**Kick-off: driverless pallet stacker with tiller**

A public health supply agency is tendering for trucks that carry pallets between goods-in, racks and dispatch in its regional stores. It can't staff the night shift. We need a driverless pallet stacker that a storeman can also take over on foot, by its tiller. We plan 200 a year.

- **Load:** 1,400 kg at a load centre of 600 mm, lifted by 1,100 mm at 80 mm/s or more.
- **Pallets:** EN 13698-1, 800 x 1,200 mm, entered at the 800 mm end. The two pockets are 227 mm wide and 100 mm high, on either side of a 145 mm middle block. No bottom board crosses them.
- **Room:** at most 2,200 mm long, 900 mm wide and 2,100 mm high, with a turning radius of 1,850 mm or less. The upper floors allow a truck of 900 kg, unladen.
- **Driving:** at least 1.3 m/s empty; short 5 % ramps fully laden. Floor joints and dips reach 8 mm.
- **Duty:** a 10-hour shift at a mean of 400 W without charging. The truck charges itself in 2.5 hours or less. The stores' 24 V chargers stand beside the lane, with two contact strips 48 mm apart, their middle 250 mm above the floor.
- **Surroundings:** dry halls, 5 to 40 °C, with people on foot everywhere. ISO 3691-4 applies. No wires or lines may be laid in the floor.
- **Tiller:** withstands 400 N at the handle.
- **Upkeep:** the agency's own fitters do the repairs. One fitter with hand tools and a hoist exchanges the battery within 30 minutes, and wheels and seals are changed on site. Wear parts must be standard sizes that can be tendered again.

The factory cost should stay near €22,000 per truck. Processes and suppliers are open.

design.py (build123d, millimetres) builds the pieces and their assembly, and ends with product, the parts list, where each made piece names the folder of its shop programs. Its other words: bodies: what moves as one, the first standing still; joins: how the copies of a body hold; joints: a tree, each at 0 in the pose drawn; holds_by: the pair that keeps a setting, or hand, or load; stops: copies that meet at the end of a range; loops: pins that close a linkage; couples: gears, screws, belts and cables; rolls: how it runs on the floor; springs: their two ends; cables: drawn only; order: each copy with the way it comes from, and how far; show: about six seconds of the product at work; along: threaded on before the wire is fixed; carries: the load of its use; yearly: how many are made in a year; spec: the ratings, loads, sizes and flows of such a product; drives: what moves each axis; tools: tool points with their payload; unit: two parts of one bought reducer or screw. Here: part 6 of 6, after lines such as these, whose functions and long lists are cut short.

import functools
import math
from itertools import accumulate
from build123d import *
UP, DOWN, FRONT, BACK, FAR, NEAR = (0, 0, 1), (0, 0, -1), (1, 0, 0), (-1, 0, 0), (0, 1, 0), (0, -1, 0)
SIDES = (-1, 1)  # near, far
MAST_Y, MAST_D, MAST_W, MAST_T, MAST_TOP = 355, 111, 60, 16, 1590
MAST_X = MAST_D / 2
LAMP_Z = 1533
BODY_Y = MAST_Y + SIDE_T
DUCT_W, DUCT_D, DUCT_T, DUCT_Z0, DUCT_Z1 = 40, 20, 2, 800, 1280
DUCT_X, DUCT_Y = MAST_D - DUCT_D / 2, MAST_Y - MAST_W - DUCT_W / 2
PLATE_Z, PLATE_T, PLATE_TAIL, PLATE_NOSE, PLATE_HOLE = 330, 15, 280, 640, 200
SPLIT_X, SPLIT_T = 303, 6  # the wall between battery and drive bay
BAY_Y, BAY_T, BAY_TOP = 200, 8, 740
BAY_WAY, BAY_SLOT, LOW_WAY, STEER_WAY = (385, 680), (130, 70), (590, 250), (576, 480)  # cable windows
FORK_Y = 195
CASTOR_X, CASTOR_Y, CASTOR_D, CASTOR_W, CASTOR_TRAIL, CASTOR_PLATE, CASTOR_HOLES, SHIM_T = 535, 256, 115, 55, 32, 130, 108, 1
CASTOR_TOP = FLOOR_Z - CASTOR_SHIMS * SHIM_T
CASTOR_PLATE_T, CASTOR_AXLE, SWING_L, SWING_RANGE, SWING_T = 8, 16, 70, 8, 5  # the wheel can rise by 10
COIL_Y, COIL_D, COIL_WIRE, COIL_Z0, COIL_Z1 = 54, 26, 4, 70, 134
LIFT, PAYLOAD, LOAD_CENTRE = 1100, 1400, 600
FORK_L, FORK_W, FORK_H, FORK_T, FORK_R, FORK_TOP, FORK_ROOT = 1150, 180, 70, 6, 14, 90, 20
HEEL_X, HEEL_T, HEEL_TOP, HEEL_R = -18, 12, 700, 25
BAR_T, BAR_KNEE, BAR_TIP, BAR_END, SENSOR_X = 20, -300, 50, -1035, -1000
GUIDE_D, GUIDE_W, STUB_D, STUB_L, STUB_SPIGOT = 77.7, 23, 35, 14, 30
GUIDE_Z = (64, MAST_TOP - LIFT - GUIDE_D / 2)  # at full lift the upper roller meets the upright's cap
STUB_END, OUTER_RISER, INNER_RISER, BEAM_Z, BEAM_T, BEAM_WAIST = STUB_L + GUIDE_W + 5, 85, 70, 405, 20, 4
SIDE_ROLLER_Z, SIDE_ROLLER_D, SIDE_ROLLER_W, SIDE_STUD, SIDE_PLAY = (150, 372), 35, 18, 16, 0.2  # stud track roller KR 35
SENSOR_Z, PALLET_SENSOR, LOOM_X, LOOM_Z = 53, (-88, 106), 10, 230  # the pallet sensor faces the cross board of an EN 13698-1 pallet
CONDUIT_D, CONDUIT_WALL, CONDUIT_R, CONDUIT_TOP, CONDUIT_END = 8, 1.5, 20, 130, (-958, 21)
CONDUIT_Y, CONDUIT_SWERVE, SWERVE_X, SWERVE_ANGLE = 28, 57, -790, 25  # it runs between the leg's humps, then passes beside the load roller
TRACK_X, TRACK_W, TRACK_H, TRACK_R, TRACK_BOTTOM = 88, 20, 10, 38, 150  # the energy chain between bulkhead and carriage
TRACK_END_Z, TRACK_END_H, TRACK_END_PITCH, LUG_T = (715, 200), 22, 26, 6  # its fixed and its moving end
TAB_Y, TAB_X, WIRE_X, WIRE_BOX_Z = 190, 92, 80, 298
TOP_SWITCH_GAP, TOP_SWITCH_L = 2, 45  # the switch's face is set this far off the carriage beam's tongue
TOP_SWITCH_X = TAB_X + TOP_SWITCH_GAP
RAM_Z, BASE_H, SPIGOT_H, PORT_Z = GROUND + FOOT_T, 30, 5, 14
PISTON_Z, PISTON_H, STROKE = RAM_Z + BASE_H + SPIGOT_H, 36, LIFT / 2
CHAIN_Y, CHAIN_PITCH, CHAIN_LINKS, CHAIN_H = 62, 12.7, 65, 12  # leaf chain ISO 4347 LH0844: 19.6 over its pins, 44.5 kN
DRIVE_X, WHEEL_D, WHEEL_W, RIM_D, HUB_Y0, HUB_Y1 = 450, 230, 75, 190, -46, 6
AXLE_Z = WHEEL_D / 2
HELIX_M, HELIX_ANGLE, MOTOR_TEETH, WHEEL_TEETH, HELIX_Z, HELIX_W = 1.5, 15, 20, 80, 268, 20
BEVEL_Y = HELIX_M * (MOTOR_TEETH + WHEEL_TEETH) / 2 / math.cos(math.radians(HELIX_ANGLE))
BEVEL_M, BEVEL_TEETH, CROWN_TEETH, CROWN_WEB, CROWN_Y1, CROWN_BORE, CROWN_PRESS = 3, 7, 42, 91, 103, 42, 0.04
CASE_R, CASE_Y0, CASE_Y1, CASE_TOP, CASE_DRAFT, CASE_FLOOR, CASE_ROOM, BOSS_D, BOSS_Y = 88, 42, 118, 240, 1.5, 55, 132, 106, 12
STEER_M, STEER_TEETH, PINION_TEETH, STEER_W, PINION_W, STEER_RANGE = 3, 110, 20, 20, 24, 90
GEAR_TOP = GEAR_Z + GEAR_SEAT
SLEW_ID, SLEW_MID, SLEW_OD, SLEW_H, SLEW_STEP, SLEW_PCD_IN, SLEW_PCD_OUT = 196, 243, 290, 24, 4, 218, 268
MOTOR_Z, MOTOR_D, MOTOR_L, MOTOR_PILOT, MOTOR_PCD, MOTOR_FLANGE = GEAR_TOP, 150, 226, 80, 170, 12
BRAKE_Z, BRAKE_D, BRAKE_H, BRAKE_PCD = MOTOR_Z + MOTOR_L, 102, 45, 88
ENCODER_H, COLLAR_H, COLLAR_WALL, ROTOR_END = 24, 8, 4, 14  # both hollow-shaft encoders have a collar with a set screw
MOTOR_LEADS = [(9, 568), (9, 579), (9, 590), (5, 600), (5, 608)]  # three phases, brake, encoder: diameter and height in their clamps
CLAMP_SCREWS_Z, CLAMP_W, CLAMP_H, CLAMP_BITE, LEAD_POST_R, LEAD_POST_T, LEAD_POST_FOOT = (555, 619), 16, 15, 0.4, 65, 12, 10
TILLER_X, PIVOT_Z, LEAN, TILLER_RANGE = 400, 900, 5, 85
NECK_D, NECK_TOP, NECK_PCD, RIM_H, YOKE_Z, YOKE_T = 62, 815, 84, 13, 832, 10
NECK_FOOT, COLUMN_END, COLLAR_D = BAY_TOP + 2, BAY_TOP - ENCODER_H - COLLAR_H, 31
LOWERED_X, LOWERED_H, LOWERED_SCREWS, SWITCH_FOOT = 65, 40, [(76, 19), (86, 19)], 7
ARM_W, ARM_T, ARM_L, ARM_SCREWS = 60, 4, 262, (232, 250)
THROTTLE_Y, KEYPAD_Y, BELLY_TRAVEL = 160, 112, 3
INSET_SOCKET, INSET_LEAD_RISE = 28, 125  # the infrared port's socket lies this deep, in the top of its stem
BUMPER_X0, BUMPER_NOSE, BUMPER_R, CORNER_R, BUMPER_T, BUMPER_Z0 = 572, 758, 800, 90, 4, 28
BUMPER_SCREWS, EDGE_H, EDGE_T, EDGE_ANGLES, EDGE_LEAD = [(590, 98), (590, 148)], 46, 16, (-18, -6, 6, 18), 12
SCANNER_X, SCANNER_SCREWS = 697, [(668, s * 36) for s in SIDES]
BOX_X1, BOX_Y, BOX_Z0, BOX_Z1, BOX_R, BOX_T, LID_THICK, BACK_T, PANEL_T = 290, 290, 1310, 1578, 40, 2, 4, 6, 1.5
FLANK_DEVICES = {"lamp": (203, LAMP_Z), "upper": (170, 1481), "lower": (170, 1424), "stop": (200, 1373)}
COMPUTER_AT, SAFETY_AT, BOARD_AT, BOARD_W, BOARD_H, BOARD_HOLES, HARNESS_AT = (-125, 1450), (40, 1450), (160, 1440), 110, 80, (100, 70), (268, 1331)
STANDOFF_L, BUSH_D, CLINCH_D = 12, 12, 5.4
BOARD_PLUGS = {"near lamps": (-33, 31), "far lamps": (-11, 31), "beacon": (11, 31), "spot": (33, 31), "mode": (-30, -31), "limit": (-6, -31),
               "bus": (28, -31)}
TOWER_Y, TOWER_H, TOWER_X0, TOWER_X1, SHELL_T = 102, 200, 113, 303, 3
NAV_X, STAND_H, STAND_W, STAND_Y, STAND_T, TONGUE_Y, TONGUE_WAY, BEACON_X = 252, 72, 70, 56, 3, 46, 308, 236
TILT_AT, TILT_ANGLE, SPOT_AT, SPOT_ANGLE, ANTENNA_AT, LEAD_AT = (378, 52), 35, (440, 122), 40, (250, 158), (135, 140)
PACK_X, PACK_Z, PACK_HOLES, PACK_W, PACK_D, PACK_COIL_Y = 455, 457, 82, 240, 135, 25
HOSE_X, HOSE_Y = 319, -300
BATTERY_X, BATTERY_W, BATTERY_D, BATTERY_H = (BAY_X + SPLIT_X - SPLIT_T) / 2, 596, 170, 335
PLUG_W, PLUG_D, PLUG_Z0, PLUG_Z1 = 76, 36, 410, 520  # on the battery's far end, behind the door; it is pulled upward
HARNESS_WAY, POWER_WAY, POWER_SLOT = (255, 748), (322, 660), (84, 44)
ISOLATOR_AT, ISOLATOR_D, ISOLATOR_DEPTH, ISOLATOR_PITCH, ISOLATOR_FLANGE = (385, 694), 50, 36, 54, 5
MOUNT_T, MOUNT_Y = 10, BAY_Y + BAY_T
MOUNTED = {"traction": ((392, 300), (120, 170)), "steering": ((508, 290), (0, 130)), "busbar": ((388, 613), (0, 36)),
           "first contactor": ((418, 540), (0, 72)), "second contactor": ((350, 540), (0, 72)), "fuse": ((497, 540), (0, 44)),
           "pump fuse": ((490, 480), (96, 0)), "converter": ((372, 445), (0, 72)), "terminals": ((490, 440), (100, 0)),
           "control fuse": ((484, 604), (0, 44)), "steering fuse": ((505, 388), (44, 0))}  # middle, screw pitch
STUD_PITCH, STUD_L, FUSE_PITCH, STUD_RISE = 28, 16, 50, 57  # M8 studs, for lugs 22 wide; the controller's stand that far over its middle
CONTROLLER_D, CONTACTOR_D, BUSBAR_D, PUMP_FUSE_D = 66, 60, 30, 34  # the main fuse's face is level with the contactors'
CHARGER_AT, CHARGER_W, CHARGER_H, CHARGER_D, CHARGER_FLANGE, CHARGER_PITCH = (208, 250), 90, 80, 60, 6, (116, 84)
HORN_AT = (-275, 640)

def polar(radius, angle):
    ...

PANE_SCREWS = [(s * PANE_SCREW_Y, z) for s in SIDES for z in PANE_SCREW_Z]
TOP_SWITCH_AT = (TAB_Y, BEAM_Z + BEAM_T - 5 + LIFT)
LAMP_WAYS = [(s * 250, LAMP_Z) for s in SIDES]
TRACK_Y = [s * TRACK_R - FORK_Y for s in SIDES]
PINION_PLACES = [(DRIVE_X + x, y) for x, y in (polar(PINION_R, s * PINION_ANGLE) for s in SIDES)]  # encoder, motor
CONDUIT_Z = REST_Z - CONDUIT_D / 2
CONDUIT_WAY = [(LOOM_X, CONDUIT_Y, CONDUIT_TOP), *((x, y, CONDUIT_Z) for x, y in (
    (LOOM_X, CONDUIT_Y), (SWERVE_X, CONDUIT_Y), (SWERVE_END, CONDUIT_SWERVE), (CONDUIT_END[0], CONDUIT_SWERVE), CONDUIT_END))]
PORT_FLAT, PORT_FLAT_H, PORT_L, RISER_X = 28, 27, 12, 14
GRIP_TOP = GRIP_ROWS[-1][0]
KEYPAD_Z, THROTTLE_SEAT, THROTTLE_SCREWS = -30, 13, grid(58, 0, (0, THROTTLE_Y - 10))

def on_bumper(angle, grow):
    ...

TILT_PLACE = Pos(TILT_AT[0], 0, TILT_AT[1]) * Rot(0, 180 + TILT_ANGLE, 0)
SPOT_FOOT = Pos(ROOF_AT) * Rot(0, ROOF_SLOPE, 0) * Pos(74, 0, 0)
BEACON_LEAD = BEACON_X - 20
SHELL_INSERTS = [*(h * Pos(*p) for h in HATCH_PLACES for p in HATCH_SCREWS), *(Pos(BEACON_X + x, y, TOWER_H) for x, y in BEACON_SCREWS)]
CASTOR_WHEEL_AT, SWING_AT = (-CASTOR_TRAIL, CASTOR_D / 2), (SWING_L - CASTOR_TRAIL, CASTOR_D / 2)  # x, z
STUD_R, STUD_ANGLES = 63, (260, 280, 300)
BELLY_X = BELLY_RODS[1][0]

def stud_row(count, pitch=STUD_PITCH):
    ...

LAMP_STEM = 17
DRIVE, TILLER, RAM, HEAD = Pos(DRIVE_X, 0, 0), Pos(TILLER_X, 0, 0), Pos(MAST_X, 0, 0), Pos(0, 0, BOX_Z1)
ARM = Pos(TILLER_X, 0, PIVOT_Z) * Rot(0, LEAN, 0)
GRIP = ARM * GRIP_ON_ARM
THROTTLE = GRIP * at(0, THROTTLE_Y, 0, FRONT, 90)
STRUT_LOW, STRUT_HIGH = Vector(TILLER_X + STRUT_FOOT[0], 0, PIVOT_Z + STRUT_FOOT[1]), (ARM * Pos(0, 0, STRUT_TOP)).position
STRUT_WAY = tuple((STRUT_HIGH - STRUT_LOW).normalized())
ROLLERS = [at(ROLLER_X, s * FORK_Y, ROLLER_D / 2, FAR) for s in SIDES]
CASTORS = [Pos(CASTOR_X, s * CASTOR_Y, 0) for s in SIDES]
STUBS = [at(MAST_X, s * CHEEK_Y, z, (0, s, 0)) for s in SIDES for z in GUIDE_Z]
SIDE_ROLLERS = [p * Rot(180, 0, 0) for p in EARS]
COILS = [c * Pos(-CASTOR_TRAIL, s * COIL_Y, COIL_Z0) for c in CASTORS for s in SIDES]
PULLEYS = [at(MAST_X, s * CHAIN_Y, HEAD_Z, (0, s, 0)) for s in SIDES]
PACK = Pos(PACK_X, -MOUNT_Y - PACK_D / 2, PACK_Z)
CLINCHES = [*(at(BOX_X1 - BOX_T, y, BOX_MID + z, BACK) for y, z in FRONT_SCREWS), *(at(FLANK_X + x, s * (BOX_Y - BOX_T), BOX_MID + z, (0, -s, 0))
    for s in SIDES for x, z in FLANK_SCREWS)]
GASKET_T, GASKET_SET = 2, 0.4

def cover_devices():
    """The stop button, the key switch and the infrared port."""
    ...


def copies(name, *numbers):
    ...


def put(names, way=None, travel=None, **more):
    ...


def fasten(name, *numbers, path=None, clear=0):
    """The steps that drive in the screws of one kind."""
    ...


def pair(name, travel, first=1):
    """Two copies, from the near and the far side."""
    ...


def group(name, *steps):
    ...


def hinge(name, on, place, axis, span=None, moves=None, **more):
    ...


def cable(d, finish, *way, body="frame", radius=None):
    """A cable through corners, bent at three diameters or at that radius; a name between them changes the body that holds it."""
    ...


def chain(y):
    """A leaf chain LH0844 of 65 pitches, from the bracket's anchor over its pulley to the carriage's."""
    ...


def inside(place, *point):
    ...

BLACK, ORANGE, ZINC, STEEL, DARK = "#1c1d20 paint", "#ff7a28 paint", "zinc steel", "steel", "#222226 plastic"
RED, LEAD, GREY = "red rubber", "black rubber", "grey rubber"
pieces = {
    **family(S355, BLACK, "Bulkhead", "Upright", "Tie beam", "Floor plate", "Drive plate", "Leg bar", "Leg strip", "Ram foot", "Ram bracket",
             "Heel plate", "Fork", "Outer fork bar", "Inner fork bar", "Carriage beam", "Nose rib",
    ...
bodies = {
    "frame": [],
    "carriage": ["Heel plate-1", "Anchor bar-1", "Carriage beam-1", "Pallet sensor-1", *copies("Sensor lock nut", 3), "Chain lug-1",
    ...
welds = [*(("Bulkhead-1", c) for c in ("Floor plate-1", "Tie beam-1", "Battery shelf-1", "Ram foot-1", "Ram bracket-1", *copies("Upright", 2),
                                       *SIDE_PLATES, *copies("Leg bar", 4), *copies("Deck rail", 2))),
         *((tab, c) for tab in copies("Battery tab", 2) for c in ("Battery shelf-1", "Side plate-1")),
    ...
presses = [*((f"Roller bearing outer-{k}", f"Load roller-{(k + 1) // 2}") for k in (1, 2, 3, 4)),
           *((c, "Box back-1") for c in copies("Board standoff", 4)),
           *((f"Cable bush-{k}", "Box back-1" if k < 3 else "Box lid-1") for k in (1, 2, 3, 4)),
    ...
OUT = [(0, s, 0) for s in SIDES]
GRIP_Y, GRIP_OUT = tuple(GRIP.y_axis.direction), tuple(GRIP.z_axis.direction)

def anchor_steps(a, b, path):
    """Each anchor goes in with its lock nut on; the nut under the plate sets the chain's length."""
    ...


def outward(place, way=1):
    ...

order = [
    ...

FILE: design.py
    # Carriage and ram
    group("carriage", put("Heel plate-1"), put(copies("Fork", 2), DOWN, 70), *pair("Outer fork bar", 30), put(copies("Inner fork bar", 2), FRONT, 1100),
          put(copies("Sensor plate", 2), DOWN, 60), put(["Anchor bar-1", "Carriage beam-1"], FRONT, 120),
          put(copies("Nose rib", 4), DOWN, 50), put(copies("Fork conduit", 2), DOWN, 120), put("Chain lug-1", FRONT, 40),
          *(put(copies("Roller stub", 2 * k + 1, 2 * k + 2), OUT[k], 25) for k in (0, 1)),
          *(step for k in (1, 2, 3, 4) for step in (put([f"Mast roller inner-{k}", f"Mast roller-{k}"], OUT[k > 2], 32),
                                                    put(f"Stub circlip-{k}", OUT[k > 2], 8),
                                                    group(f"ear {k}", put(f"Roller ear-{k}"),
                                                          put([f"Side roller stud-{k}", f"Side roller-{k}"], BACK, 36),
                                                          put(f"Side roller nut, thread lock-{k}", FRONT, 20)),
                                                    put(f"@ear {k}", OUT[k > 2], 20))),
          *fasten("Ear screw, thread lock"), put("Small edge bush-6", FAR, 10), put("Small edge bush-7", NEAR, 10),
          put(["Energy chain bracket-2", *copies("Tie mount", 2)], FRONT, 20), *fasten("Bracket screw, thread lock", 3, 4),
          *fasten("Tie mount screw, thread lock"),
          put(copies("Fork tip sensor", 2), FRONT, 40), put("Pallet sensor-1", BACK, 35), put(copies("Sensor lock nut", 3), FRONT, 24),
          *anchor_steps(3, 4, [[0, 0, 50]])),
    # The side rollers are shimmed in the mast, from the forks' side; their screws are reached from the back, with the forks raised and the guard off.
    put("@carriage", UP, 1600), put(copies("Ear shim", 4), BACK, 100), put(copies("Upright cap", 2), UP, 20),
    *fasten("Upright screw, thread lock"),
    # Piston and gland are screwed home with thread lock
    group("ram", put("Ram base-1"), put("Ram barrel-1", UP, 15),
          group("piston", put("Piston-1"), put("Piston seal-1", UP, 20), put("Piston wear ring-1", DOWN, 16), put("Ram rod-1", UP, 20)),
          put("@piston", UP, 630),
          group("gland", put("Ram gland-1"), put("Rod bush-1", UP, 30), put("Rod wiper-1", UP, 10)), put("@gland", UP, 65),
          put("Ram breather-1", FRONT, 8)),
    put("@ram", UP, 760), *fasten("Ram foot screw"), put("Hose burst valve-1", path=[[185, 0, 0], [0, 0, -80]]),
    *anchor_steps(1, 2, [[0, 0, 200], [-200, 0, 0]]),
    group("crosshead", put("Crosshead-1"),
          *(step for k in (1, 2) for step in (group(f"pulley {k}", put(f"Chain pulley-{k}"), put(f"Pulley bush-{k}", OUT[k - 1], 30)),
                                              put(f"@pulley {k}", OUT[k - 1], 35))), *pair("Pulley circlip", 8)),
    put("@crosshead", UP, 100), put("Crosshead screw, thread lock-1", BACK, 20), put("Top limit switch-1", FRONT, 20), put("Switch lock nut-1", BACK, 10),
    *pair("Signal lamp", 30, 3), put("Battery deck-1", UP, 60), *fasten("Deck screw, thread lock"),
    put("Mast guard-1", FRONT, 30), put(copies("Mast guard washer", len(PANE_SCREWS)), FRONT, 10), *fasten("Mast guard screw, thread lock"),
    # Bumper
    put("Safety scanner-1", FRONT, 60), *fasten("Scanner screw"),

    group("bumper", put("Bumper band-1"), put(copies("Bumper ledge", 2), BACK, 200), put(copies("Cover peg", 2), UP, 10),
          put(copies("Peg cap", 2), UP, 15), put("Safety edge-1", FRONT, 200), *fasten("Edge screw, thread lock")), put("@bumper", FRONT, 190),
    *fasten("Bumper screw, thread lock"), *fasten("Bumper stop screw, thread lock"),
    # Screen box and head
    group("screen box", put("Box wrap-1"), *(put(f"Panel clinch nut-{k}", outward(p), 4) for k, p in enumerate(CLINCHES, 1)),
          put("Box floor-1", DOWN, 10), put("Box lid-1", UP, 10), put("Box back-1", BACK, 10), put(copies("Board standoff", 4), BACK, 15),
          put(copies("Cable bush", 2), BACK, 10), put(copies("Cable bush", 3, 4), UP, 10),
          put("Small edge bush-5", path=[[66, 0, 0], [0, 0, 100], [0, 60, 0]]),
          group("scanners", put("Scanner stand-1"), put("Navigation scanner-1", UP, 10), *fasten("Navigation screw, thread lock"),
                put("Tilted scanner-1", outward(TILT_PLACE), 20), *fasten("Tilted scanner screw")),
          put("@scanners", UP, 10), *fasten("Stand screw, thread lock"),
          group("head", put("Head shell-1"), *(put(f"Shell insert-{k}", outward(p), 5) for k, p in enumerate(SHELL_INSERTS, 1)),
                put("Beacon-1", UP, 10), *fasten("Beacon screw"),
                put(["Spot lamp-1", "Spot lamp lens-1"], outward(SPOT_FOOT), 30), *fasten("Spot lamp screw"),
                put(copies("Spot lamp nut", 2), outward(SPOT_FOOT, -1), 10), *pair("Head hatch", 10), *fasten("Hatch screw")),
          put("@head", UP, 200), *fasten("Shell screw"), put(copies("Radio antenna", 2), UP, 25), put(copies("Antenna nut", 2), DOWN, 22),
          put(["Navigation computer-1", "Safety controller-1"], FRONT, 180), *fasten("Unit screw"), put("IO board-1", FRONT, 180),
          *fasten("Board screw"),
          *(step for k in (1, 2) for step in (
              group(f"flank {k}", put(f"Flank panel-{k}"),
                    put([f"{name}-{k}" for name in ("Stop button", "Mode button", "Reset button", "Signal lamp")], OUT[k - 1], 40),
                    put([f"Flank nut-{k + n}" for n in (0, 2, 4, 6)], OUT[2 - k], 40)),
              put(f"@flank {k}", OUT[k - 1], 45))), *fasten("Flank panel screw"),
          group("front panel", put("Front panel-1"), put("Touchscreen-1", BACK, 10), put("Screen bezel-1", FRONT, 10), *fasten("Bezel screw")),
          put("@front panel", path=[[15, 0, 0], [0, 0, -26], [130, 0, 0]]), *fasten("Front panel screw")),
    put("@screen box", path=[[35, 0, 0], [0, 0, 300]]), *fasten("Box bolt, thread lock"),
    # The cover slides on from the front, its slot round the tiller's column.
    put(copies("Cover pad", 2), UP, 10),
    group("cover", put("Drive cover-1"),
          *(step for k, (device, place) in enumerate(zip(("Stop button-3", "Key switch-1", "Infrared port-1"), cover_devices()), 1) for step in (
        put(f"Panel gasket-{k}", outward(place), 6), put(device, outward(place), 42), put(f"Panel gasket-{k + 3}", outward(place, -1), 36),
        put(f"Cover nut-{k}", outward(place, -1), 36)))),
    put("@cover", FRONT, 480), put(copies("Cover washer", 2), UP, 6), *fasten("Cover screw, nylon patch"),
    # The battery slides into the finished truck from the far side, and leaves the same way.
    put("Battery-1", FAR, 720), put(copies("Battery washer", 2), UP, 10), *fasten("Battery screw, thread lock"),
    put("Service door-1", FAR, 10), *fasten("Door screw, nylon patch"),
]

# Supply rails
#   Battery, 25.6 V, 220 Ah: through its 350 A plug, the lockable isolator and the 250 A fuse to two main contactors in series,
#     and back through the negative busbar; 50 mm2 leads, and link bars from fuse to contactor to contactor.
#     The collector charges it at up to 90 A, by two 16 mm2 leads to its charging poles; its own charge relay keeps the shoes dead off the charger.
#   Power, 24 V, 250 A peak, behind the contactors: traction controller (80 A rated, 190 A peak), pump motor (130 A, behind a 160 A fuse),
#     steering drive (13 A, 30 A peak, behind a 40 A fuse). The traction controller keeps to its rated current while the pump runs.
#   Control, 24 V, 8 A, from the isolated converter, behind a 15 A fuse and turned on by the key switch:
#     terminal block, computer, safety controller, IO board, scanners, screen, lamps.
#   Logic, 3.3 V, 0.1 A: made on the IO board.
# Loads, with their driver and cable
#   Traction motor: traction controller, three 16 mm2 phases. Brake: an output of the safety controller, through the terminal block.
#     Traction encoder: to the terminal block; one output goes on to the traction controller, the other to the safety controller.
#     These five leads make one slack turn round the motor's top, between two clamps; steering winds it up and out like a clock spring.
#   Steering motor with its encoder: steering drive, one hybrid cable.
#     Absolute steering encoder: CANopen Safety, through the terminal block to the safety controller; the steering drive reads it too.
#   Pump motor: its own start contactor, two 25 mm2 leads. Start contactor and seat valve: outputs of the safety controller, through the terminal block.
#     Proportional lowering valve: the traction controller's valve driver, through the terminal block. It ramps the forks between 8 and 100 mm/s
#     at any load, and closes before the seat valve does.
#   Height encoder, battery, both drives, tiller angle sensor: CAN, through the terminal block. Tiller throttle, keypad, belly switch: one cable up the column.
#   Fork tip sensors, pallet sensor: inputs of the safety controller, through the forks' conduits and the energy chain.
#   Three stop buttons, safety edge, safety scanner, both tiller switches, belly switch, mode and reset buttons: two-channel inputs of the safety controller.
#     It drops both contactors, each by an output of its own, and reads back their mirror contacts before every start;
#     this takes the power from all three drives. It also closes the seat valve and lets the brake fall.
#     From both safety encoders it has speed, direction and steering angle (ISO 3691-4). It switches the scanner's fields by them, and stops the truck
#     over 1.5 m/s, or over 0.3 m/s forks first or with the wheel turned past 30 degrees, where the scanner does not see the whole way.
#     It changes to automatic only at a standstill, on a mode button and then a reset button.
#     Under hand control the truck drives only between the tiller's two switches, and brakes with the tiller upright or flat.
#   Lamps, beacon, spot lamp: outputs of the IO board. Top limit switch, and the safety controller's mode signal for the lamps: its inputs.
#   Horn: an output of the traction controller, through the terminal block.
#   Navigation and tilted scanners, screen, antennas, infrared port: ports of the computer.
#   Three mast harnesses carry the rest between box and terminal block: safety signals, supply with data, and the screened pairs of both safety encoders.
MOUNT_FACE = MOUNT_Y + MOUNT_T
FUSE_FACE, CROSSING_Z = MOUNT_FACE + 22, BAY_WAY[1] - 23


def studs(name, count, depth, pitch=STUD_PITCH, rise=0):
    (x, z), _ = MOUNTED[name]
    return [(x + step, MOUNT_FACE + depth + STUD_L / 2, z + rise) for step in stud_row(count, pitch)]


B_PLUS, B_MINUS, *PHASES = studs("traction", 5, CONTROLLER_D, rise=STUD_RISE)
MINUS, SWITCHED = studs("busbar", 5, BUSBAR_D), studs("second contactor", 2, CONTACTOR_D)[0]
(FUSE_OUT, FUSE_IN), (PUMP_IN, PUMP_OUT) = studs("fuse", 2, CONTACTOR_D, FUSE_PITCH), studs("pump fuse", 2, PUMP_FUSE_D, FUSE_PITCH)
ISOLATOR_IN, ISOLATOR_OUT = ((ISOLATOR_AT[0] + x, BODY_Y - ISOLATOR_DEPTH - STUD_L / 2, ISOLATOR_AT[1]) for x in stud_row(2))
PUMP_Y, HUB_X, HUB_Z = PACK.position.Y, *MOUNTED["terminals"][0]
COMPUTER_X, SAFETY_X, PLUG_X = MAST_D + BACK_T + 62, MAST_D + BACK_T + 88, MAST_D + STANDOFF_L + 8


def socket(column, row, lane):
    """The way out of a socket of the terminal block, to a lane along the side plate."""
    return [(HUB_X - 36 + 8 * column, y, HUB_Z + 13 * row) for y in (MOUNT_FACE + 40, lane)]


def rising(column, row, top):
    start = socket(column, row, {1: 302, 0: 312, -1: 328}[row])
    return [*start, (*start[1][:2], top)]


def into_bay(column, x, z):
    """From the terminal block, under the phases and through the far bay wall."""
    return [*rising(column, 0, 622 + 3 * column), (x, 296, 622 + 3 * column), (x, 245, z)]


def from_plug(x, y, top):
    """Out of the battery's plug, in an arch that lets it be pulled."""
    return [(BATTERY_X + x, BATTERY_W / 2 + y, z) for z in (PLUG_Z1, top)]


def from_board(name, lane):
    y, z = (a + b for a, b in zip(BOARD_AT, BOARD_PLUGS[name]))
    return [(PLUG_X, y, z), (lane, y, z)]


def to_flank(device, s, lane, stem=36):
    x, z = FLANK_DEVICES[device]
    return [*([(lane, -190, z)] if s < 0 else []), (x, s * (BOX_Y - stem - 28), z), (x, s * (BOX_Y + PANEL_T - stem), z)]


def over_battery(column, row, y, z):
    """From the terminal block through the battery wall."""
    return [*rising(column, row, z - 55), (370, y, z), (280, y, z)]


def track(x):
    """The energy chain hangs in a U, whose bottom rises half as far as the carriage; it is given to the ram's body"""
    (fixed, moving), ends = TRACK_Y, [z - TRACK_END_H / 2 for z in TRACK_END_Z]
    return [["frame", [x, fixed, ends[0]], DOWN], ["ram", [x, fixed, TRACK_BOTTOM], DOWN], ["ram", [x, -FORK_Y, TRACK_BOTTOM - TRACK_R], FAR],
            ["ram", [x, moving, TRACK_BOTTOM], UP], ["carriage", [x, moving, ends[1]], UP]]


def carriage_lead(k, *way, fork=None):
    """Over the battery, through the energy chain, on through corners, and through a fork's conduit to its tip sensor."""
    x, lane, z = TRACK_X + 5 * k, 267 + 5 * k, HARNESS_WAY[1] - 5 * k
    lead = cable(4, LEAD, *over_battery(4 + k, 1, 245 + 5 * k, 758 - 5 * k)[:-1], (lane, 245 + 5 * k, 758 - 5 * k), (lane, TRACK_Y[0], z),
                 (x, TRACK_Y[0], z), (x, TRACK_Y[0], TRACK_END_Z[0]))
    conduit = [(a, fork + b, c) for a, b, c in CONDUIT_WAY] if fork else []
    parts = [cable(4, LEAD, (x, TRACK_Y[1], TRACK_END_Z[1]), (x, TRACK_Y[1], LOOM_Z + 5 * k), *way, body="carriage")]
    if fork:
        parts += [cable(4, LEAD, *conduit, body="carriage", radius=CONDUIT_R),
                  cable(4, LEAD, (CONDUIT_END[0], fork + 15, CONDUIT_Z), (CONDUIT_END[0], fork, CONDUIT_Z), (CONDUIT_END[0], fork, SENSOR_Z),
                        (SENSOR_X + 16, fork, SENSOR_Z), body="carriage")]
    return {**lead, "through": [*lead["through"], *track(x), *(point for part in parts for point in part["through"])]}


def down_to_conduit(fork, z):
    return [(LOOM_X, fork + CONDUIT_Y, height) for height in (z, CONDUIT_TOP + 20)]


def round_motor(radius, angle, z, rise=0):
    """A place on the way clockwise round the steering axis, and the heading there."""
    x, y = polar(radius, angle)
    return [round(DRIVE_X + x, 1), round(y, 1), z], [round(v, 3) for v in Vector(*polar(1, angle - 90), rise).normalized()]


def motor_lead(k, finish, start, *way):
    """From the drive unit through the post's clamp, in a slack turn to the wall's clamp, and on through corners."""
    d, z = MOTOR_LEADS[k]
    first, last = LEAD_POST_R + d / 2, DRIVE_X - SPLIT_X - d / 2
    clamped = [["drive unit", [DRIVE_X - first, s * CLAMP_W / 2, z], list(FAR)] for s in SIDES]
    turn = [[body, *round_motor(first + (last - first) * share, angle, z)]
            for body, share, angle in (("drive unit", 0.15, 130), ("drive unit", 0.35, 90), ("frame", 0.85, -90), ("frame", 0.95, -135))]
    onward = cable(d, finish, (SPLIT_X + d / 2, -CLAMP_W, z), (SPLIT_X + d / 2, 45, z), *way)
    return {**onward, "through": [*(["drive unit", *p] for p in start), *clamped, *turn, *onward["through"]]}


def cover_lead_ends():
    """Stop button and key switch are wired from below; the infrared port's lead comes down along the cover, clear of the motor leads' loop."""
    *switches, port = cover_devices()
    return [*([inside(place, 0, 0, z) for z in (-65, GASKET_T - GASKET_SET - 36)] for place in switches),
            [inside(port, 0, y, -INSET_SOCKET) for y in (INSET_LEAD_RISE, 10)]]


def up_the_mast(y, rise=7):
    return [(DUCT_X, y, HARNESS_WAY[1] - 4), (DUCT_X, y, HARNESS_AT[1] + rise)]


power_leads = [
    cable(13, RED, *from_plug(-26, 22, 750), (285, POWER_WAY[0], 688), ISOLATOR_IN),
    cable(13, RED, ISOLATOR_OUT, (450, FUSE_IN[1], 672), (*FUSE_IN[:2], 625), FUSE_IN),
    cable(13, RED, SWITCHED, (SWITCHED[0], 308, 450), B_PLUS),
    cable(13, LEAD, *from_plug(-4, 22, 712), (280, POWER_WAY[0] - 4, 670), (MINUS[0][0] + 8, 310, 664), MINUS[0]),
    cable(13, LEAD, B_MINUS, (B_MINUS[0], 314, 430), (MINUS[2][0], 314, MINUS[2][2]), MINUS[2]),
    cable(10, RED, SWITCHED, (352, 284, 484), (420, 264, PUMP_IN[2]), PUMP_IN),
    cable(10, RED, PUMP_OUT, (552, 262, 484), (548, 262, 590), (498, 250, 684), (436, 250, 684), (436, PUMP_Y + 10, 684),
          (PACK_X + 69, PUMP_Y + 10, 684), (PACK_X + 69, PUMP_Y + 10, PACK_Z + 114)),
    cable(10, LEAD, MINUS[1], (342, MINUS[1][1], BAY_WAY[1] + 8), (342, PUMP_Y - 25, BAY_WAY[1] + 8), (PACK_X, PUMP_Y - 25, BAY_WAY[1] + 8),
          (PACK_X, PUMP_Y - 25, PACK_Z + 189)),
    *(cable(8, finish, (CHARGER_AT[0] + CHARGER_W / 2, y + 8, CHARGER_AT[1] - 24 * s), (318, y, CHARGER_AT[1] - 24 * s), (318, y, 640),
            (280, y, 640), *from_plug(16, y - BATTERY_W / 2, 665)[::-1]) for s, y, finish in ((-1, 318, RED), (1, 328, LEAD))),
    *(motor_lead(k, "orange rubber", [round_motor(STUD_R, angle, BRAKE_Z + 11, 0.5), round_motor(LEAD_POST_R + 2, angle - 55, MOTOR_LEADS[k][1] - 2, 0.2)],
                 (416 - 12 * k, 150, CROSSING_Z), (416 - 12 * k, 342, CROSSING_Z), (stud[0], 342, stud[2]), stud)
      for k, (stud, angle) in enumerate(zip(PHASES[::-1], STUD_ANGLES))),
    cable(5, RED, PUMP_IN, (438, 270, 466), (438, 262, 396), (470, FUSE_FACE - 8, 388), (491, FUSE_FACE - 8, 388)),
    cable(5, RED, (500, FUSE_FACE - 10, 380), (500, FUSE_FACE - 10, 344)),
    cable(5, LEAD, MINUS[4], (MINUS[4][0], 322, MINUS[4][2]), (MINUS[4][0], 322, 400), (526, 280, 372), (526, 247, 372), (526, 247, 344)),
    cable(4, RED, *((FUSE_OUT[0], FUSE_OUT[1] + 6, z) for z in (FUSE_OUT[2], 575)), (484, 266, 598), (484, FUSE_FACE, 598)),
    cable(4, RED, (476, 232, 596), (452, 232, 585), (452, 232, 512), (436, 234, 498), (436, 234, 460), (422, 234, 460)),
    cable(4, LEAD, MINUS[0], (312, 256, 590), (308, 234, 500), (308, 234, 445), (322, 234, 445)),
    cable(8, "orange rubber", (540, 245, 320), (STEER_WAY[0], 245, 320), (STEER_WAY[0], 245, STEER_WAY[1]),
          (STEER_WAY[0], PINION_PLACES[1][1] + 38, STEER_WAY[1])),
]
body_leads = [
    motor_lead(3, GREY, [round_motor(44, 305, BRAKE_Z + BRAKE_H + 2, 1), round_motor(58, 250, MOTOR_LEADS[3][1])],
               (380, 150, CROSSING_Z - 2), *into_bay(1, 380, CROSSING_Z - 2)[::-1]),  # brake
    motor_lead(4, GREY, [round_motor(24, 345, BRAKE_Z + BRAKE_H + ENCODER_H + 2, 0.3), round_motor(44, 255, MOTOR_LEADS[4][1])],
               (368, 150, CROSSING_Z - 2), *into_bay(2, 368, CROSSING_Z - 2)[::-1]),  # traction encoder
    cable(5, GREY, *socket(7, -1, 284), (556, 284, 260), (LOW_WAY[0], 240, 258), (LOW_WAY[0], 170, 258), (652, 110, 258), (652, -120, 258),
          (652, PINION_PLACES[0][1], 385), (PINION_PLACES[0][0] + 29, PINION_PLACES[0][1], 385)),  # steering encoder
    cable(6, GREY, *socket(0, 0, 282), (410, 282, HUB_Z), (410, MOUNT_FACE + 30, HUB_Z)),  # converter
    *(cable(4, GREY, *socket(column, 1, 274 + 5 * column), (x + 20, 274 + 5 * column, 494), (x, 250, 494), (x, 250, 512))
      for column, x in enumerate(MOUNTED[f"{name} contactor"][0][0] for name in ("first", "second"))),  # each contactor's coil and mirror contact
    *(cable(d, GREY, *socket(column, -1, 310), (HUB_X - 30 + 8 * column, 310, z), (410, 310, z), (410, MOUNT_FACE + CONTROLLER_D, z))
      for column, d, z in ((0, 6, 300), (1, 5, 280))),  # traction controller: bus, horn and valve; encoder
    cable(5, GREY, *socket(5, -1, 282), (494, 282, 300), (494, MOUNT_FACE + 44, 300)),  # steering drive
    cable(6, GREY, *socket(8, -1, 290), (560, 290, 242), (LOW_WAY[0] - 6, 250, 242), (LOW_WAY[0] - 6, 165, 242), (648, 90, 225), (648, 90, 140),
          (SCANNER_X, 90, 140), (SCANNER_X, 52, 140)),
    cable(4, GREY, *socket(9, -1, 300), (570, 300, 242), (LOW_WAY[0] + 6, 255, 242), (LOW_WAY[0] + 6, 170, 242), (654, 101, 225),
          (654, 101, BUMPER_Z0 + EDGE_H / 2), inside(on_bumper(EDGE_LEAD, -35), 0, 0, 0), inside(on_bumper(EDGE_LEAD, 0), 0, 0, 0)),
    cable(4, GREY, *into_bay(3, 374, 664), (374, -235, 664), (365, HORN_AT[0], HORN_AT[1] - 60), (SPLIT_X + 28, HORN_AT[0], HORN_AT[1] - 60)),  # horn
    *(cable(5, GREY, *rising(column, 0, 650), (lane, 240, 692), (lane, -225, 692), (lane + 37, y, 540), (lane + 42, y, PACK_Z), (PACK_X + 108, y, PACK_Z))
      for column, lane, y in ((8, 542, PUMP_Y - PACK_COIL_Y), (9, 548, PUMP_Y + PACK_COIL_Y))),  # seat valve, proportional valve
    cable(4, GREY, *rising(9, 1, 640), (556, 240, 684), (556, -230, 684), (585, PUMP_Y + 10, 590), (585, PUMP_Y + 10, PACK_Z + 75),
          (PACK_X + 106, PUMP_Y + 10, PACK_Z + 75)),  # start contactor
    *(cable(4, GREY, *rising(6 + k, 1, 665), (532, 235, 704 + 5 * k), (532, 160, 704 + 5 * k), *end) for k, end in enumerate(cover_lead_ends())),
    cable(4, GREY, *into_bay(4, 382, 668), (382, 60, 668), (TILLER_X - 20, 0, 680), (TILLER_X - 20, 0, BAY_TOP - ENCODER_H)),  # tiller angle sensor
    cable(6, LEAD, *into_bay(5, 364, 668), (364, 80, 668), (TILLER_X, -2.2, 668), (TILLER_X, -2.2, COLUMN_END - 10), "column",
          (TILLER_X, -2.2, YOKE_Z + YOKE_T + 8), "tiller",
          inside(ARM, -19.5, 0, -5), inside(ARM, -19.5, 0, 150), inside(ARM, -15, 0, ARM_L), inside(GRIP, 0, KEYPAD_Y, -4),
          inside(GRIP, 0, THROTTLE_Y - 14, -4)),
    cable(4, LEAD, *into_bay(6, 357, 675), (357, 80, 675), (TILLER_X, 3.2, 675), (TILLER_X, 3.2, COLUMN_END - 10), "column",
          (TILLER_X, 3.2, 864), (TILLER_X - 24, 13.5, 864), (TILLER_X - 24, 13.5, YOKE_Z + YOKE_T + SWITCH_FOOT)),
    cable(3, LEAD, (TILLER_X - 16, 19, YOKE_Z + YOKE_T + 3), (TILLER_X + LOWERED_X - 5, 19, YOKE_Z + YOKE_T + 3), body="column"),  # lowered switch
    cable(4, GREY, *(inside(GRIP, *p) for p in ((0, KEYPAD_Y, KEYPAD_Z), (0, KEYPAD_Y, -16), (12, KEYPAD_Y + 20, -5), (12, THROTTLE_Y - 14, -5))),
          body="tiller"),
    cable(2, GREY, *(inside(GRIP, *p) for p in ((BELLY_X + 11, GRIP_TOP - 9, -5), (BELLY_X + 18, GRIP_TOP - 9, -5), (BELLY_X + 18, THROTTLE_Y - 9, -5),
                                               (22, THROTTLE_Y - 9, -5))),
          body="tiller"),
    cable(4, GREY, *rising(7, 0, 646), (345, 330, 650), (280, 332, 654), *from_plug(30, 30, 680)[::-1]),  # battery
    cable(5, GREY, *over_battery(2, 1, 232, 763), (250, FORK_Y + 5, 763), (160, FORK_Y + 5, HARNESS_WAY[1]), (102, FORK_Y + 5, HARNESS_WAY[1]),
          (102, FORK_Y + 18, WIRE_BOX_Z + 28)),
    carriage_lead(-1, *down_to_conduit(-FORK_Y, LOOM_Z - 5), fork=-FORK_Y),
    carriage_lead(0, (LOOM_X, TRACK_Y[1], LOOM_Z), (LOOM_X, PALLET_SENSOR[0], LOOM_Z), (24, PALLET_SENSOR[0], 160), (24, *PALLET_SENSOR),
                  (HEEL_X - HEEL_T + 32, *PALLET_SENSOR)),
    carriage_lead(1, (LOOM_X, TRACK_Y[1], LOOM_Z + 5), (LOOM_X, -95, LOOM_Z + 5), (HEEL_X + 8.3, -60, LOOM_Z), (HEEL_X + 8.3, 60, LOOM_Z),
                  (LOOM_X, 95, LOOM_Z), *down_to_conduit(FORK_Y, LOOM_Z), fork=FORK_Y),
    cable(9, LEAD, *over_battery(2, -1, 263, 744)[:-1], *up_the_mast(263), (162, 263, HARNESS_AT[1] + 7), (162, 55, 1352),
          (162, 55, SAFETY_AT[1] - 52)),
    cable(9, LEAD, *over_battery(4, -1, 273, 744)[:-1], *up_the_mast(273), (176, 273, HARNESS_AT[1] + 7), (176, -90, 1338),
          (160, -90, COMPUTER_AT[1] - 60)),
    cable(6, LEAD, *over_battery(6, -1, 282, 744)[:-1], *up_the_mast(282)[:1], (DUCT_X, 282, DUCT_Z1 + 5), (DUCT_X, 270, HARNESS_AT[1] - 6),
          (146, 268, HARNESS_AT[1] - 6), (146, 25, 1352), (146, 25, SAFETY_AT[1] - 52)),
]
WEB_LANE = MAST_Y - LAMP_STEM - 1
box_leads = [
    cable(5, GREY, *from_board("bus", 185), (185, 150, 1370), (185, 75, 1370), (185, 75, SAFETY_AT[1] - 52)),
    cable(4, GREY, *from_board("mode", 150), (150, 108, 1424), (150, SAFETY_AT[0] + 45, 1424)),
    cable(4, GREY, *from_board("limit", 165), (165, *TOP_SWITCH_AT), (TOP_SWITCH_X + TOP_SWITCH_L, *TOP_SWITCH_AT)),
    cable(6, GREY, (BOX_X1 - 36, -80, 1390), (215, -80, 1390), (205, -120, 1410), (COMPUTER_X, -120, 1410)),  # screen
    *(lead for s in SIDES for lead in (
        cable(4, GREY, *from_board("near lamps" if s < 0 else "far lamps", 215), *to_flank("lamp", s, 215, LAMP_STEM)),
        *(cable(4, GREY, (SAFETY_X, 40 + 25 * s, z), (lane, 40 + 25 * s, z), *to_flank(device, s, lane)) for device, z,
          lane in (("upper", 1450, 225), ("lower", 1430, 233), ("stop", 1410, 241))),
        # The upright's lamp: its lead lies on the web, and leaves the channel over the roller's shoulder.
        cable(3, GREY, *((x, s * y, z) for x, y, z in (
            (MAST_X + 8, WEB_LANE, LAMP_Z + 5), (91, WEB_LANE, LAMP_Z + 30), (91, WEB_LANE, MAST_TOP - 4), (91, 280, MAST_TOP - 4),
            (91, LAMP_WAYS[1][0], LAMP_Z + 25), (91, LAMP_WAYS[1][0], LAMP_Z), (165, LAMP_WAYS[1][0], LAMP_Z), (199, 240, LAMP_Z),
            (199, BOX_Y + PANEL_T - LAMP_STEM, LAMP_Z)))),
        cable(5, LEAD, (ANTENNA_AT[0] - 30, s * ANTENNA_AT[1], BOX_Z1 + 38), (LEAD_AT[0], s * LEAD_AT[1], BOX_Z1 + 45),
              *([(LEAD_AT[0], LEAD_AT[1], 1535), (LEAD_AT[0], -60, 1535)] if s > 0 else []),
              (LEAD_AT[0], -100 + 40 * s, COMPUTER_AT[1] + 60)))),
    cable(6, GREY, (NAV_X - 52, -12, 1680), (160, -12, 1680), (160, -12, 1548), (160, -80, 1548), (160, -80, COMPUTER_AT[1] + 60)),
    cable(4, GREY, inside(HEAD * TILT_PLACE, 0, 0, 0), inside(HEAD * TILT_PLACE, 0, 0, -24), (345, -8, 1675), (TONGUE_WAY, -8, 1675),
          (TONGUE_WAY, -8, 1615), (172, -8, 1615), (172, -8, 1555), (168, -100, 1555), (168, -100, COMPUTER_AT[1] + 60)),
    cable(4, GREY, *from_board("spot", 172), (172, 120, 1545), (172, 10, 1545), (172, 10, 1615), (TONGUE_WAY, 10, 1615), (TONGUE_WAY, 10, 1668),
          (345, 6, 1668), inside(HEAD * SPOT_FOOT, 0, 0, -20), inside(HEAD * SPOT_FOOT, 0, 0, 0)),
    cable(4, GREY, *from_board("beacon", 155), (155, 110, 1550), (155, 14, 1550), (155, 14, 1690), (185, 0, 1765), (BEACON_LEAD, 0, 1765),
          (BEACON_LEAD, 0, BOX_Z1 + TOWER_H)),
]
hose = cable(14, LEAD, (PACK_X - 52, HOSE_Y, PACK_Z), (HOSE_X, HOSE_Y, PACK_Z), (HOSE_X, HOSE_Y, RAM_Z + PORT_Z), (215, 0, RAM_Z + PORT_Z),
             (MAST_X + PORT_FLAT + 62, 0, RAM_Z + PORT_Z))
draw_wire = cable(1, STEEL, (WIRE_X, TAB_Y, WIRE_BOX_Z + 36), "carriage", (WIRE_X, TAB_Y, BEAM_Z + BEAM_T))
energy_chain = {"d": TRACK_H, "finish": DARK, "through": track(TRACK_X)}
cables = [*(chain(s * CHAIN_Y) for s in SIDES), energy_chain, hose, draw_wire, *power_leads, *body_leads, *box_leads]

product = {
    "name": "Driverless pallet stacker (autonomous forklift AGV) with tiller",
    "yearly": 200,
    "pieces": pieces,
    "bodies": bodies,
    "joins": [*([a, b, "weld"] for a, b in welds), *([a, b, "press"] for a, b in presses), ["Rating plate-1", "Side plate-1", "glue"],
              ["Tiller keypad-1", "Tiller head back-1", "glue"]],
    "joints": [
        # The range is the controller's; the spring pins meet 3 degrees further on.
        hinge("steering", "frame", (DRIVE_X, 0, GEAR_TOP + SLEW_H / 2), UP, [-STEER_RANGE, STEER_RANGE], "drive unit"),
        hinge("traction", "drive unit", (DRIVE_X, 0, AXLE_Z), FAR, moves="drive wheel"),
        hinge("bevel shaft", "drive unit", (DRIVE_X, BEVEL_Y, CASE_TOP), UP),
        hinge("rotor", "drive unit", (DRIVE_X, 0, MOTOR_Z), UP),
        *(hinge(f"{unit} pinion", "frame", (*p, PLATE_Z), UP) for unit, p in zip(("encoder", "motor"), PINION_PLACES)),
        {"name": "lift", "type": "slide", "on": "frame", "moves": "carriage", "at": [MAST_X, 0, GUIDE_Z[0]], "axis": UP, "range": [0, LIFT]},
        {"name": "ram", "type": "slide", "on": "frame", "moves": "ram", "at": [MAST_X, 0, PISTON_Z], "axis": UP, "range": [0, STROKE]},
        *(hinge(f"pulley {k}", "ram", p.position, FAR) for k, p in enumerate(PULLEYS, 1)),
        *(hinge(f"mast roller {k}", "carriage", inside(p, 0, 0, STUB_L + GUIDE_W / 2), FAR) for k, p in enumerate(STUBS, 1)),
        *(hinge(f"side roller {k}", "carriage", inside(p, 0, 0, SIDE_ROLLER_W / 2), FRONT) for k, p in enumerate(SIDE_ROLLERS, 1)),
        *(hinge(f"load roller {k}", "frame", p.position, FAR) for k, p in enumerate(ROLLERS, 1)),
        *(hinge(f"castor {k}", "frame", inside(p, 0, 0, CASTOR_TOP - 20), UP) for k, p in enumerate(CASTORS, 1)),
        # Springs press each arm onto its lower stop with 900 N; beyond that it gives way, so that the drive wheel keeps its load in a dip.
        *(hinge(f"castor arm {k}", f"castor {k}", inside(p, SWING_AT[0], 0, SWING_AT[1]), FAR, [0, SWING_RANGE]) for k, p in enumerate(CASTORS, 1)),
        *(hinge(f"castor wheel {k}", f"castor arm {k}", inside(p, -CASTOR_TRAIL, 0, CASTOR_D / 2), FAR) for k, p in enumerate(CASTORS, 1)),
        hinge("tiller swivel", "frame", (TILLER_X, 0, NECK_TOP), UP, [-90, 90], "column",
              holds_by=["Tiller angle sensor-1", "Tiller angle sensor hub-1"]),
        # A hand pulls the tiller down; the gas spring lifts it back onto its heel.
        hinge("tiller", "column", (TILLER_X, 0, PIVOT_Z), FAR, [0, TILLER_RANGE], holds_by="hand"),
        hinge("spring tube", "tiller", STRUT_HIGH, FAR),
        {"name": "spring rod", "type": "slide", "on": "spring tube", "moves": "spring rod", "at": list(STRUT_HIGH), "axis": STRUT_WAY,
         "range": [0, 90], "holds_by": ["Gas spring tube-1", "Gas spring rod-1"]},
        hinge("throttle", "tiller", THROTTLE.position, FAR, [-30, 30], holds_by=["Throttle sensor-1", "Throttle shaft-1"]),
        {"name": "belly button", "type": "slide", "on": "tiller", "moves": "belly button", "at": inside(GRIP, 0, GRIP_TOP, 0), "axis": GRIP_Y,
         "range": [-BELLY_TRAVEL, 0], "holds_by": ["Belly switch-1", "Belly plunger-1"]},
    ],
    "loops": [{"between": ["spring rod", "column"], "at": list(STRUT_LOW), "axis": FAR}],
    "springs": [{"copy": f"Castor spring-{k}", "from": [f"castor arm {(k + 1) // 2}", inside(p, 0, 0, 0)],
                 "to": [f"castor {(k + 1) // 2}", inside(p, 0, 0, COIL_Z1 - COIL_Z0)]} for k, p in enumerate(COILS, 1)],
    "stops": [{"joint": "lift", "at": 0, "between": ["Fork-1", "Leg bar-1"]},
              {"joint": "lift", "at": LIFT, "between": ["Mast roller-2", "Upright cap-1"]},
              *({"joint": f"castor arm {k}", "at": end, "between": [f"Castor arm-{k}", f"Castor fork-{k}"]} for k in (1, 2) for end in (0, SWING_RANGE)),
              {"joint": "ram", "at": 0, "between": ["Piston-1", "Ram base-1"]},
              {"joint": "ram", "at": STROKE, "between": ["Piston-1", "Ram gland-1"]},
              {"joint": "tiller", "at": 0, "between": ["Tiller arm-1", "Yoke base-1"]},
              {"joint": "tiller", "at": TILLER_RANGE, "between": ["Tiller arm-1", "Stop sleeve-1"]},
              *({"joint": "tiller swivel", "at": 90 * s, "between": ["Stop lug-1", "Column housing-1"]} for s in SIDES)],

    "couples": [
        {"follows": "bevel shaft", "drive": "traction", "ratio": CROWN_TEETH / BEVEL_TEETH, "between": ["Bevel pinion-1", "Crown wheel-1"],
         "unit": True},
        {"follows": "rotor", "drive": "bevel shaft", "ratio": -WHEEL_TEETH / MOTOR_TEETH, "between": ["Motor pinion-1", "Helical wheel-1"]},
        *({"follows": f"{unit} pinion", "drive": "steering", "ratio": -STEER_TEETH / PINION_TEETH,
           "between": [f"Steering pinion-{k}", "Steering gear-1"]} for k, unit in ((1, "encoder"), (2, "motor"))),
        {"follows": "ram", "drive": "lift", "ratio": STROKE / LIFT, "cable": True},
    ],
    "drives": [{"joint": "traction", "by": ["Traction motor-1", "Traction rotor-1"], "rated": 135, "peak": 320, "speed": 750, "brake": True},
               {"joint": "steering", "by": ["Steering motor-1", "Steering motor shaft-1"], "rated": 150, "peak": 300, "speed": 60},
               # The lift's brake is the pack's check valve, and the burst valve in the ram's port
               {"joint": "lift", "by": ["Ram barrel-1", "Ram rod-1"], "rated": 16500, "peak": 19000, "speed": 95, "brake": True}],
    "tools": [{"on": "Fork-1", "at": [HEEL_X - HEEL_T - LOAD_CENTRE, -FORK_Y, FORK_TOP], "payload_kg": PAYLOAD / 2},
              {"on": "Fork-2", "at": [HEEL_X - HEEL_T - LOAD_CENTRE, FORK_Y, FORK_TOP], "payload_kg": PAYLOAD / 2}],
    "rolls": {"along": FRONT, "driven_by": "traction",
              "wheels": [["traction", "Drive tyre-1"], *([f"load roller {k}", f"Load roller-{k}"] for k in (1, 2)),
                         *([f"castor wheel {k}", f"Castor wheel-{k}"] for k in (1, 2))]},
    "carries": [{"on": copies("Fork", 2), "newtons": PAYLOAD * 9.81}],
    "cables": cables,
    "order": order,
    "show": [{"move": {"traction": -360}, "seconds": 1.2}, {"move": {"lift": LIFT}, "seconds": 1.6}, {"light": True, "seconds": 0.2},
             {"move": {"traction": 0, "lift": 150}, "seconds": 1.4},
             {"move": {"steering": 60, "tiller swivel": 45, "tiller": 50}, "seconds": 0.9},
             {"move": {"steering": 0, "tiller swivel": 0, "tiller": 0, "lift": 0}, "seconds": 0.9}],
    "spec": {"grams": 800000, "size": [1955, 803, 1843], "volts": 24, "watts": 400, "run_hours": 10,
             "loads": [{"in": "Ram barrel-1", "bar": 200}, {"joint": "tiller", "newtons": 400}]},
}
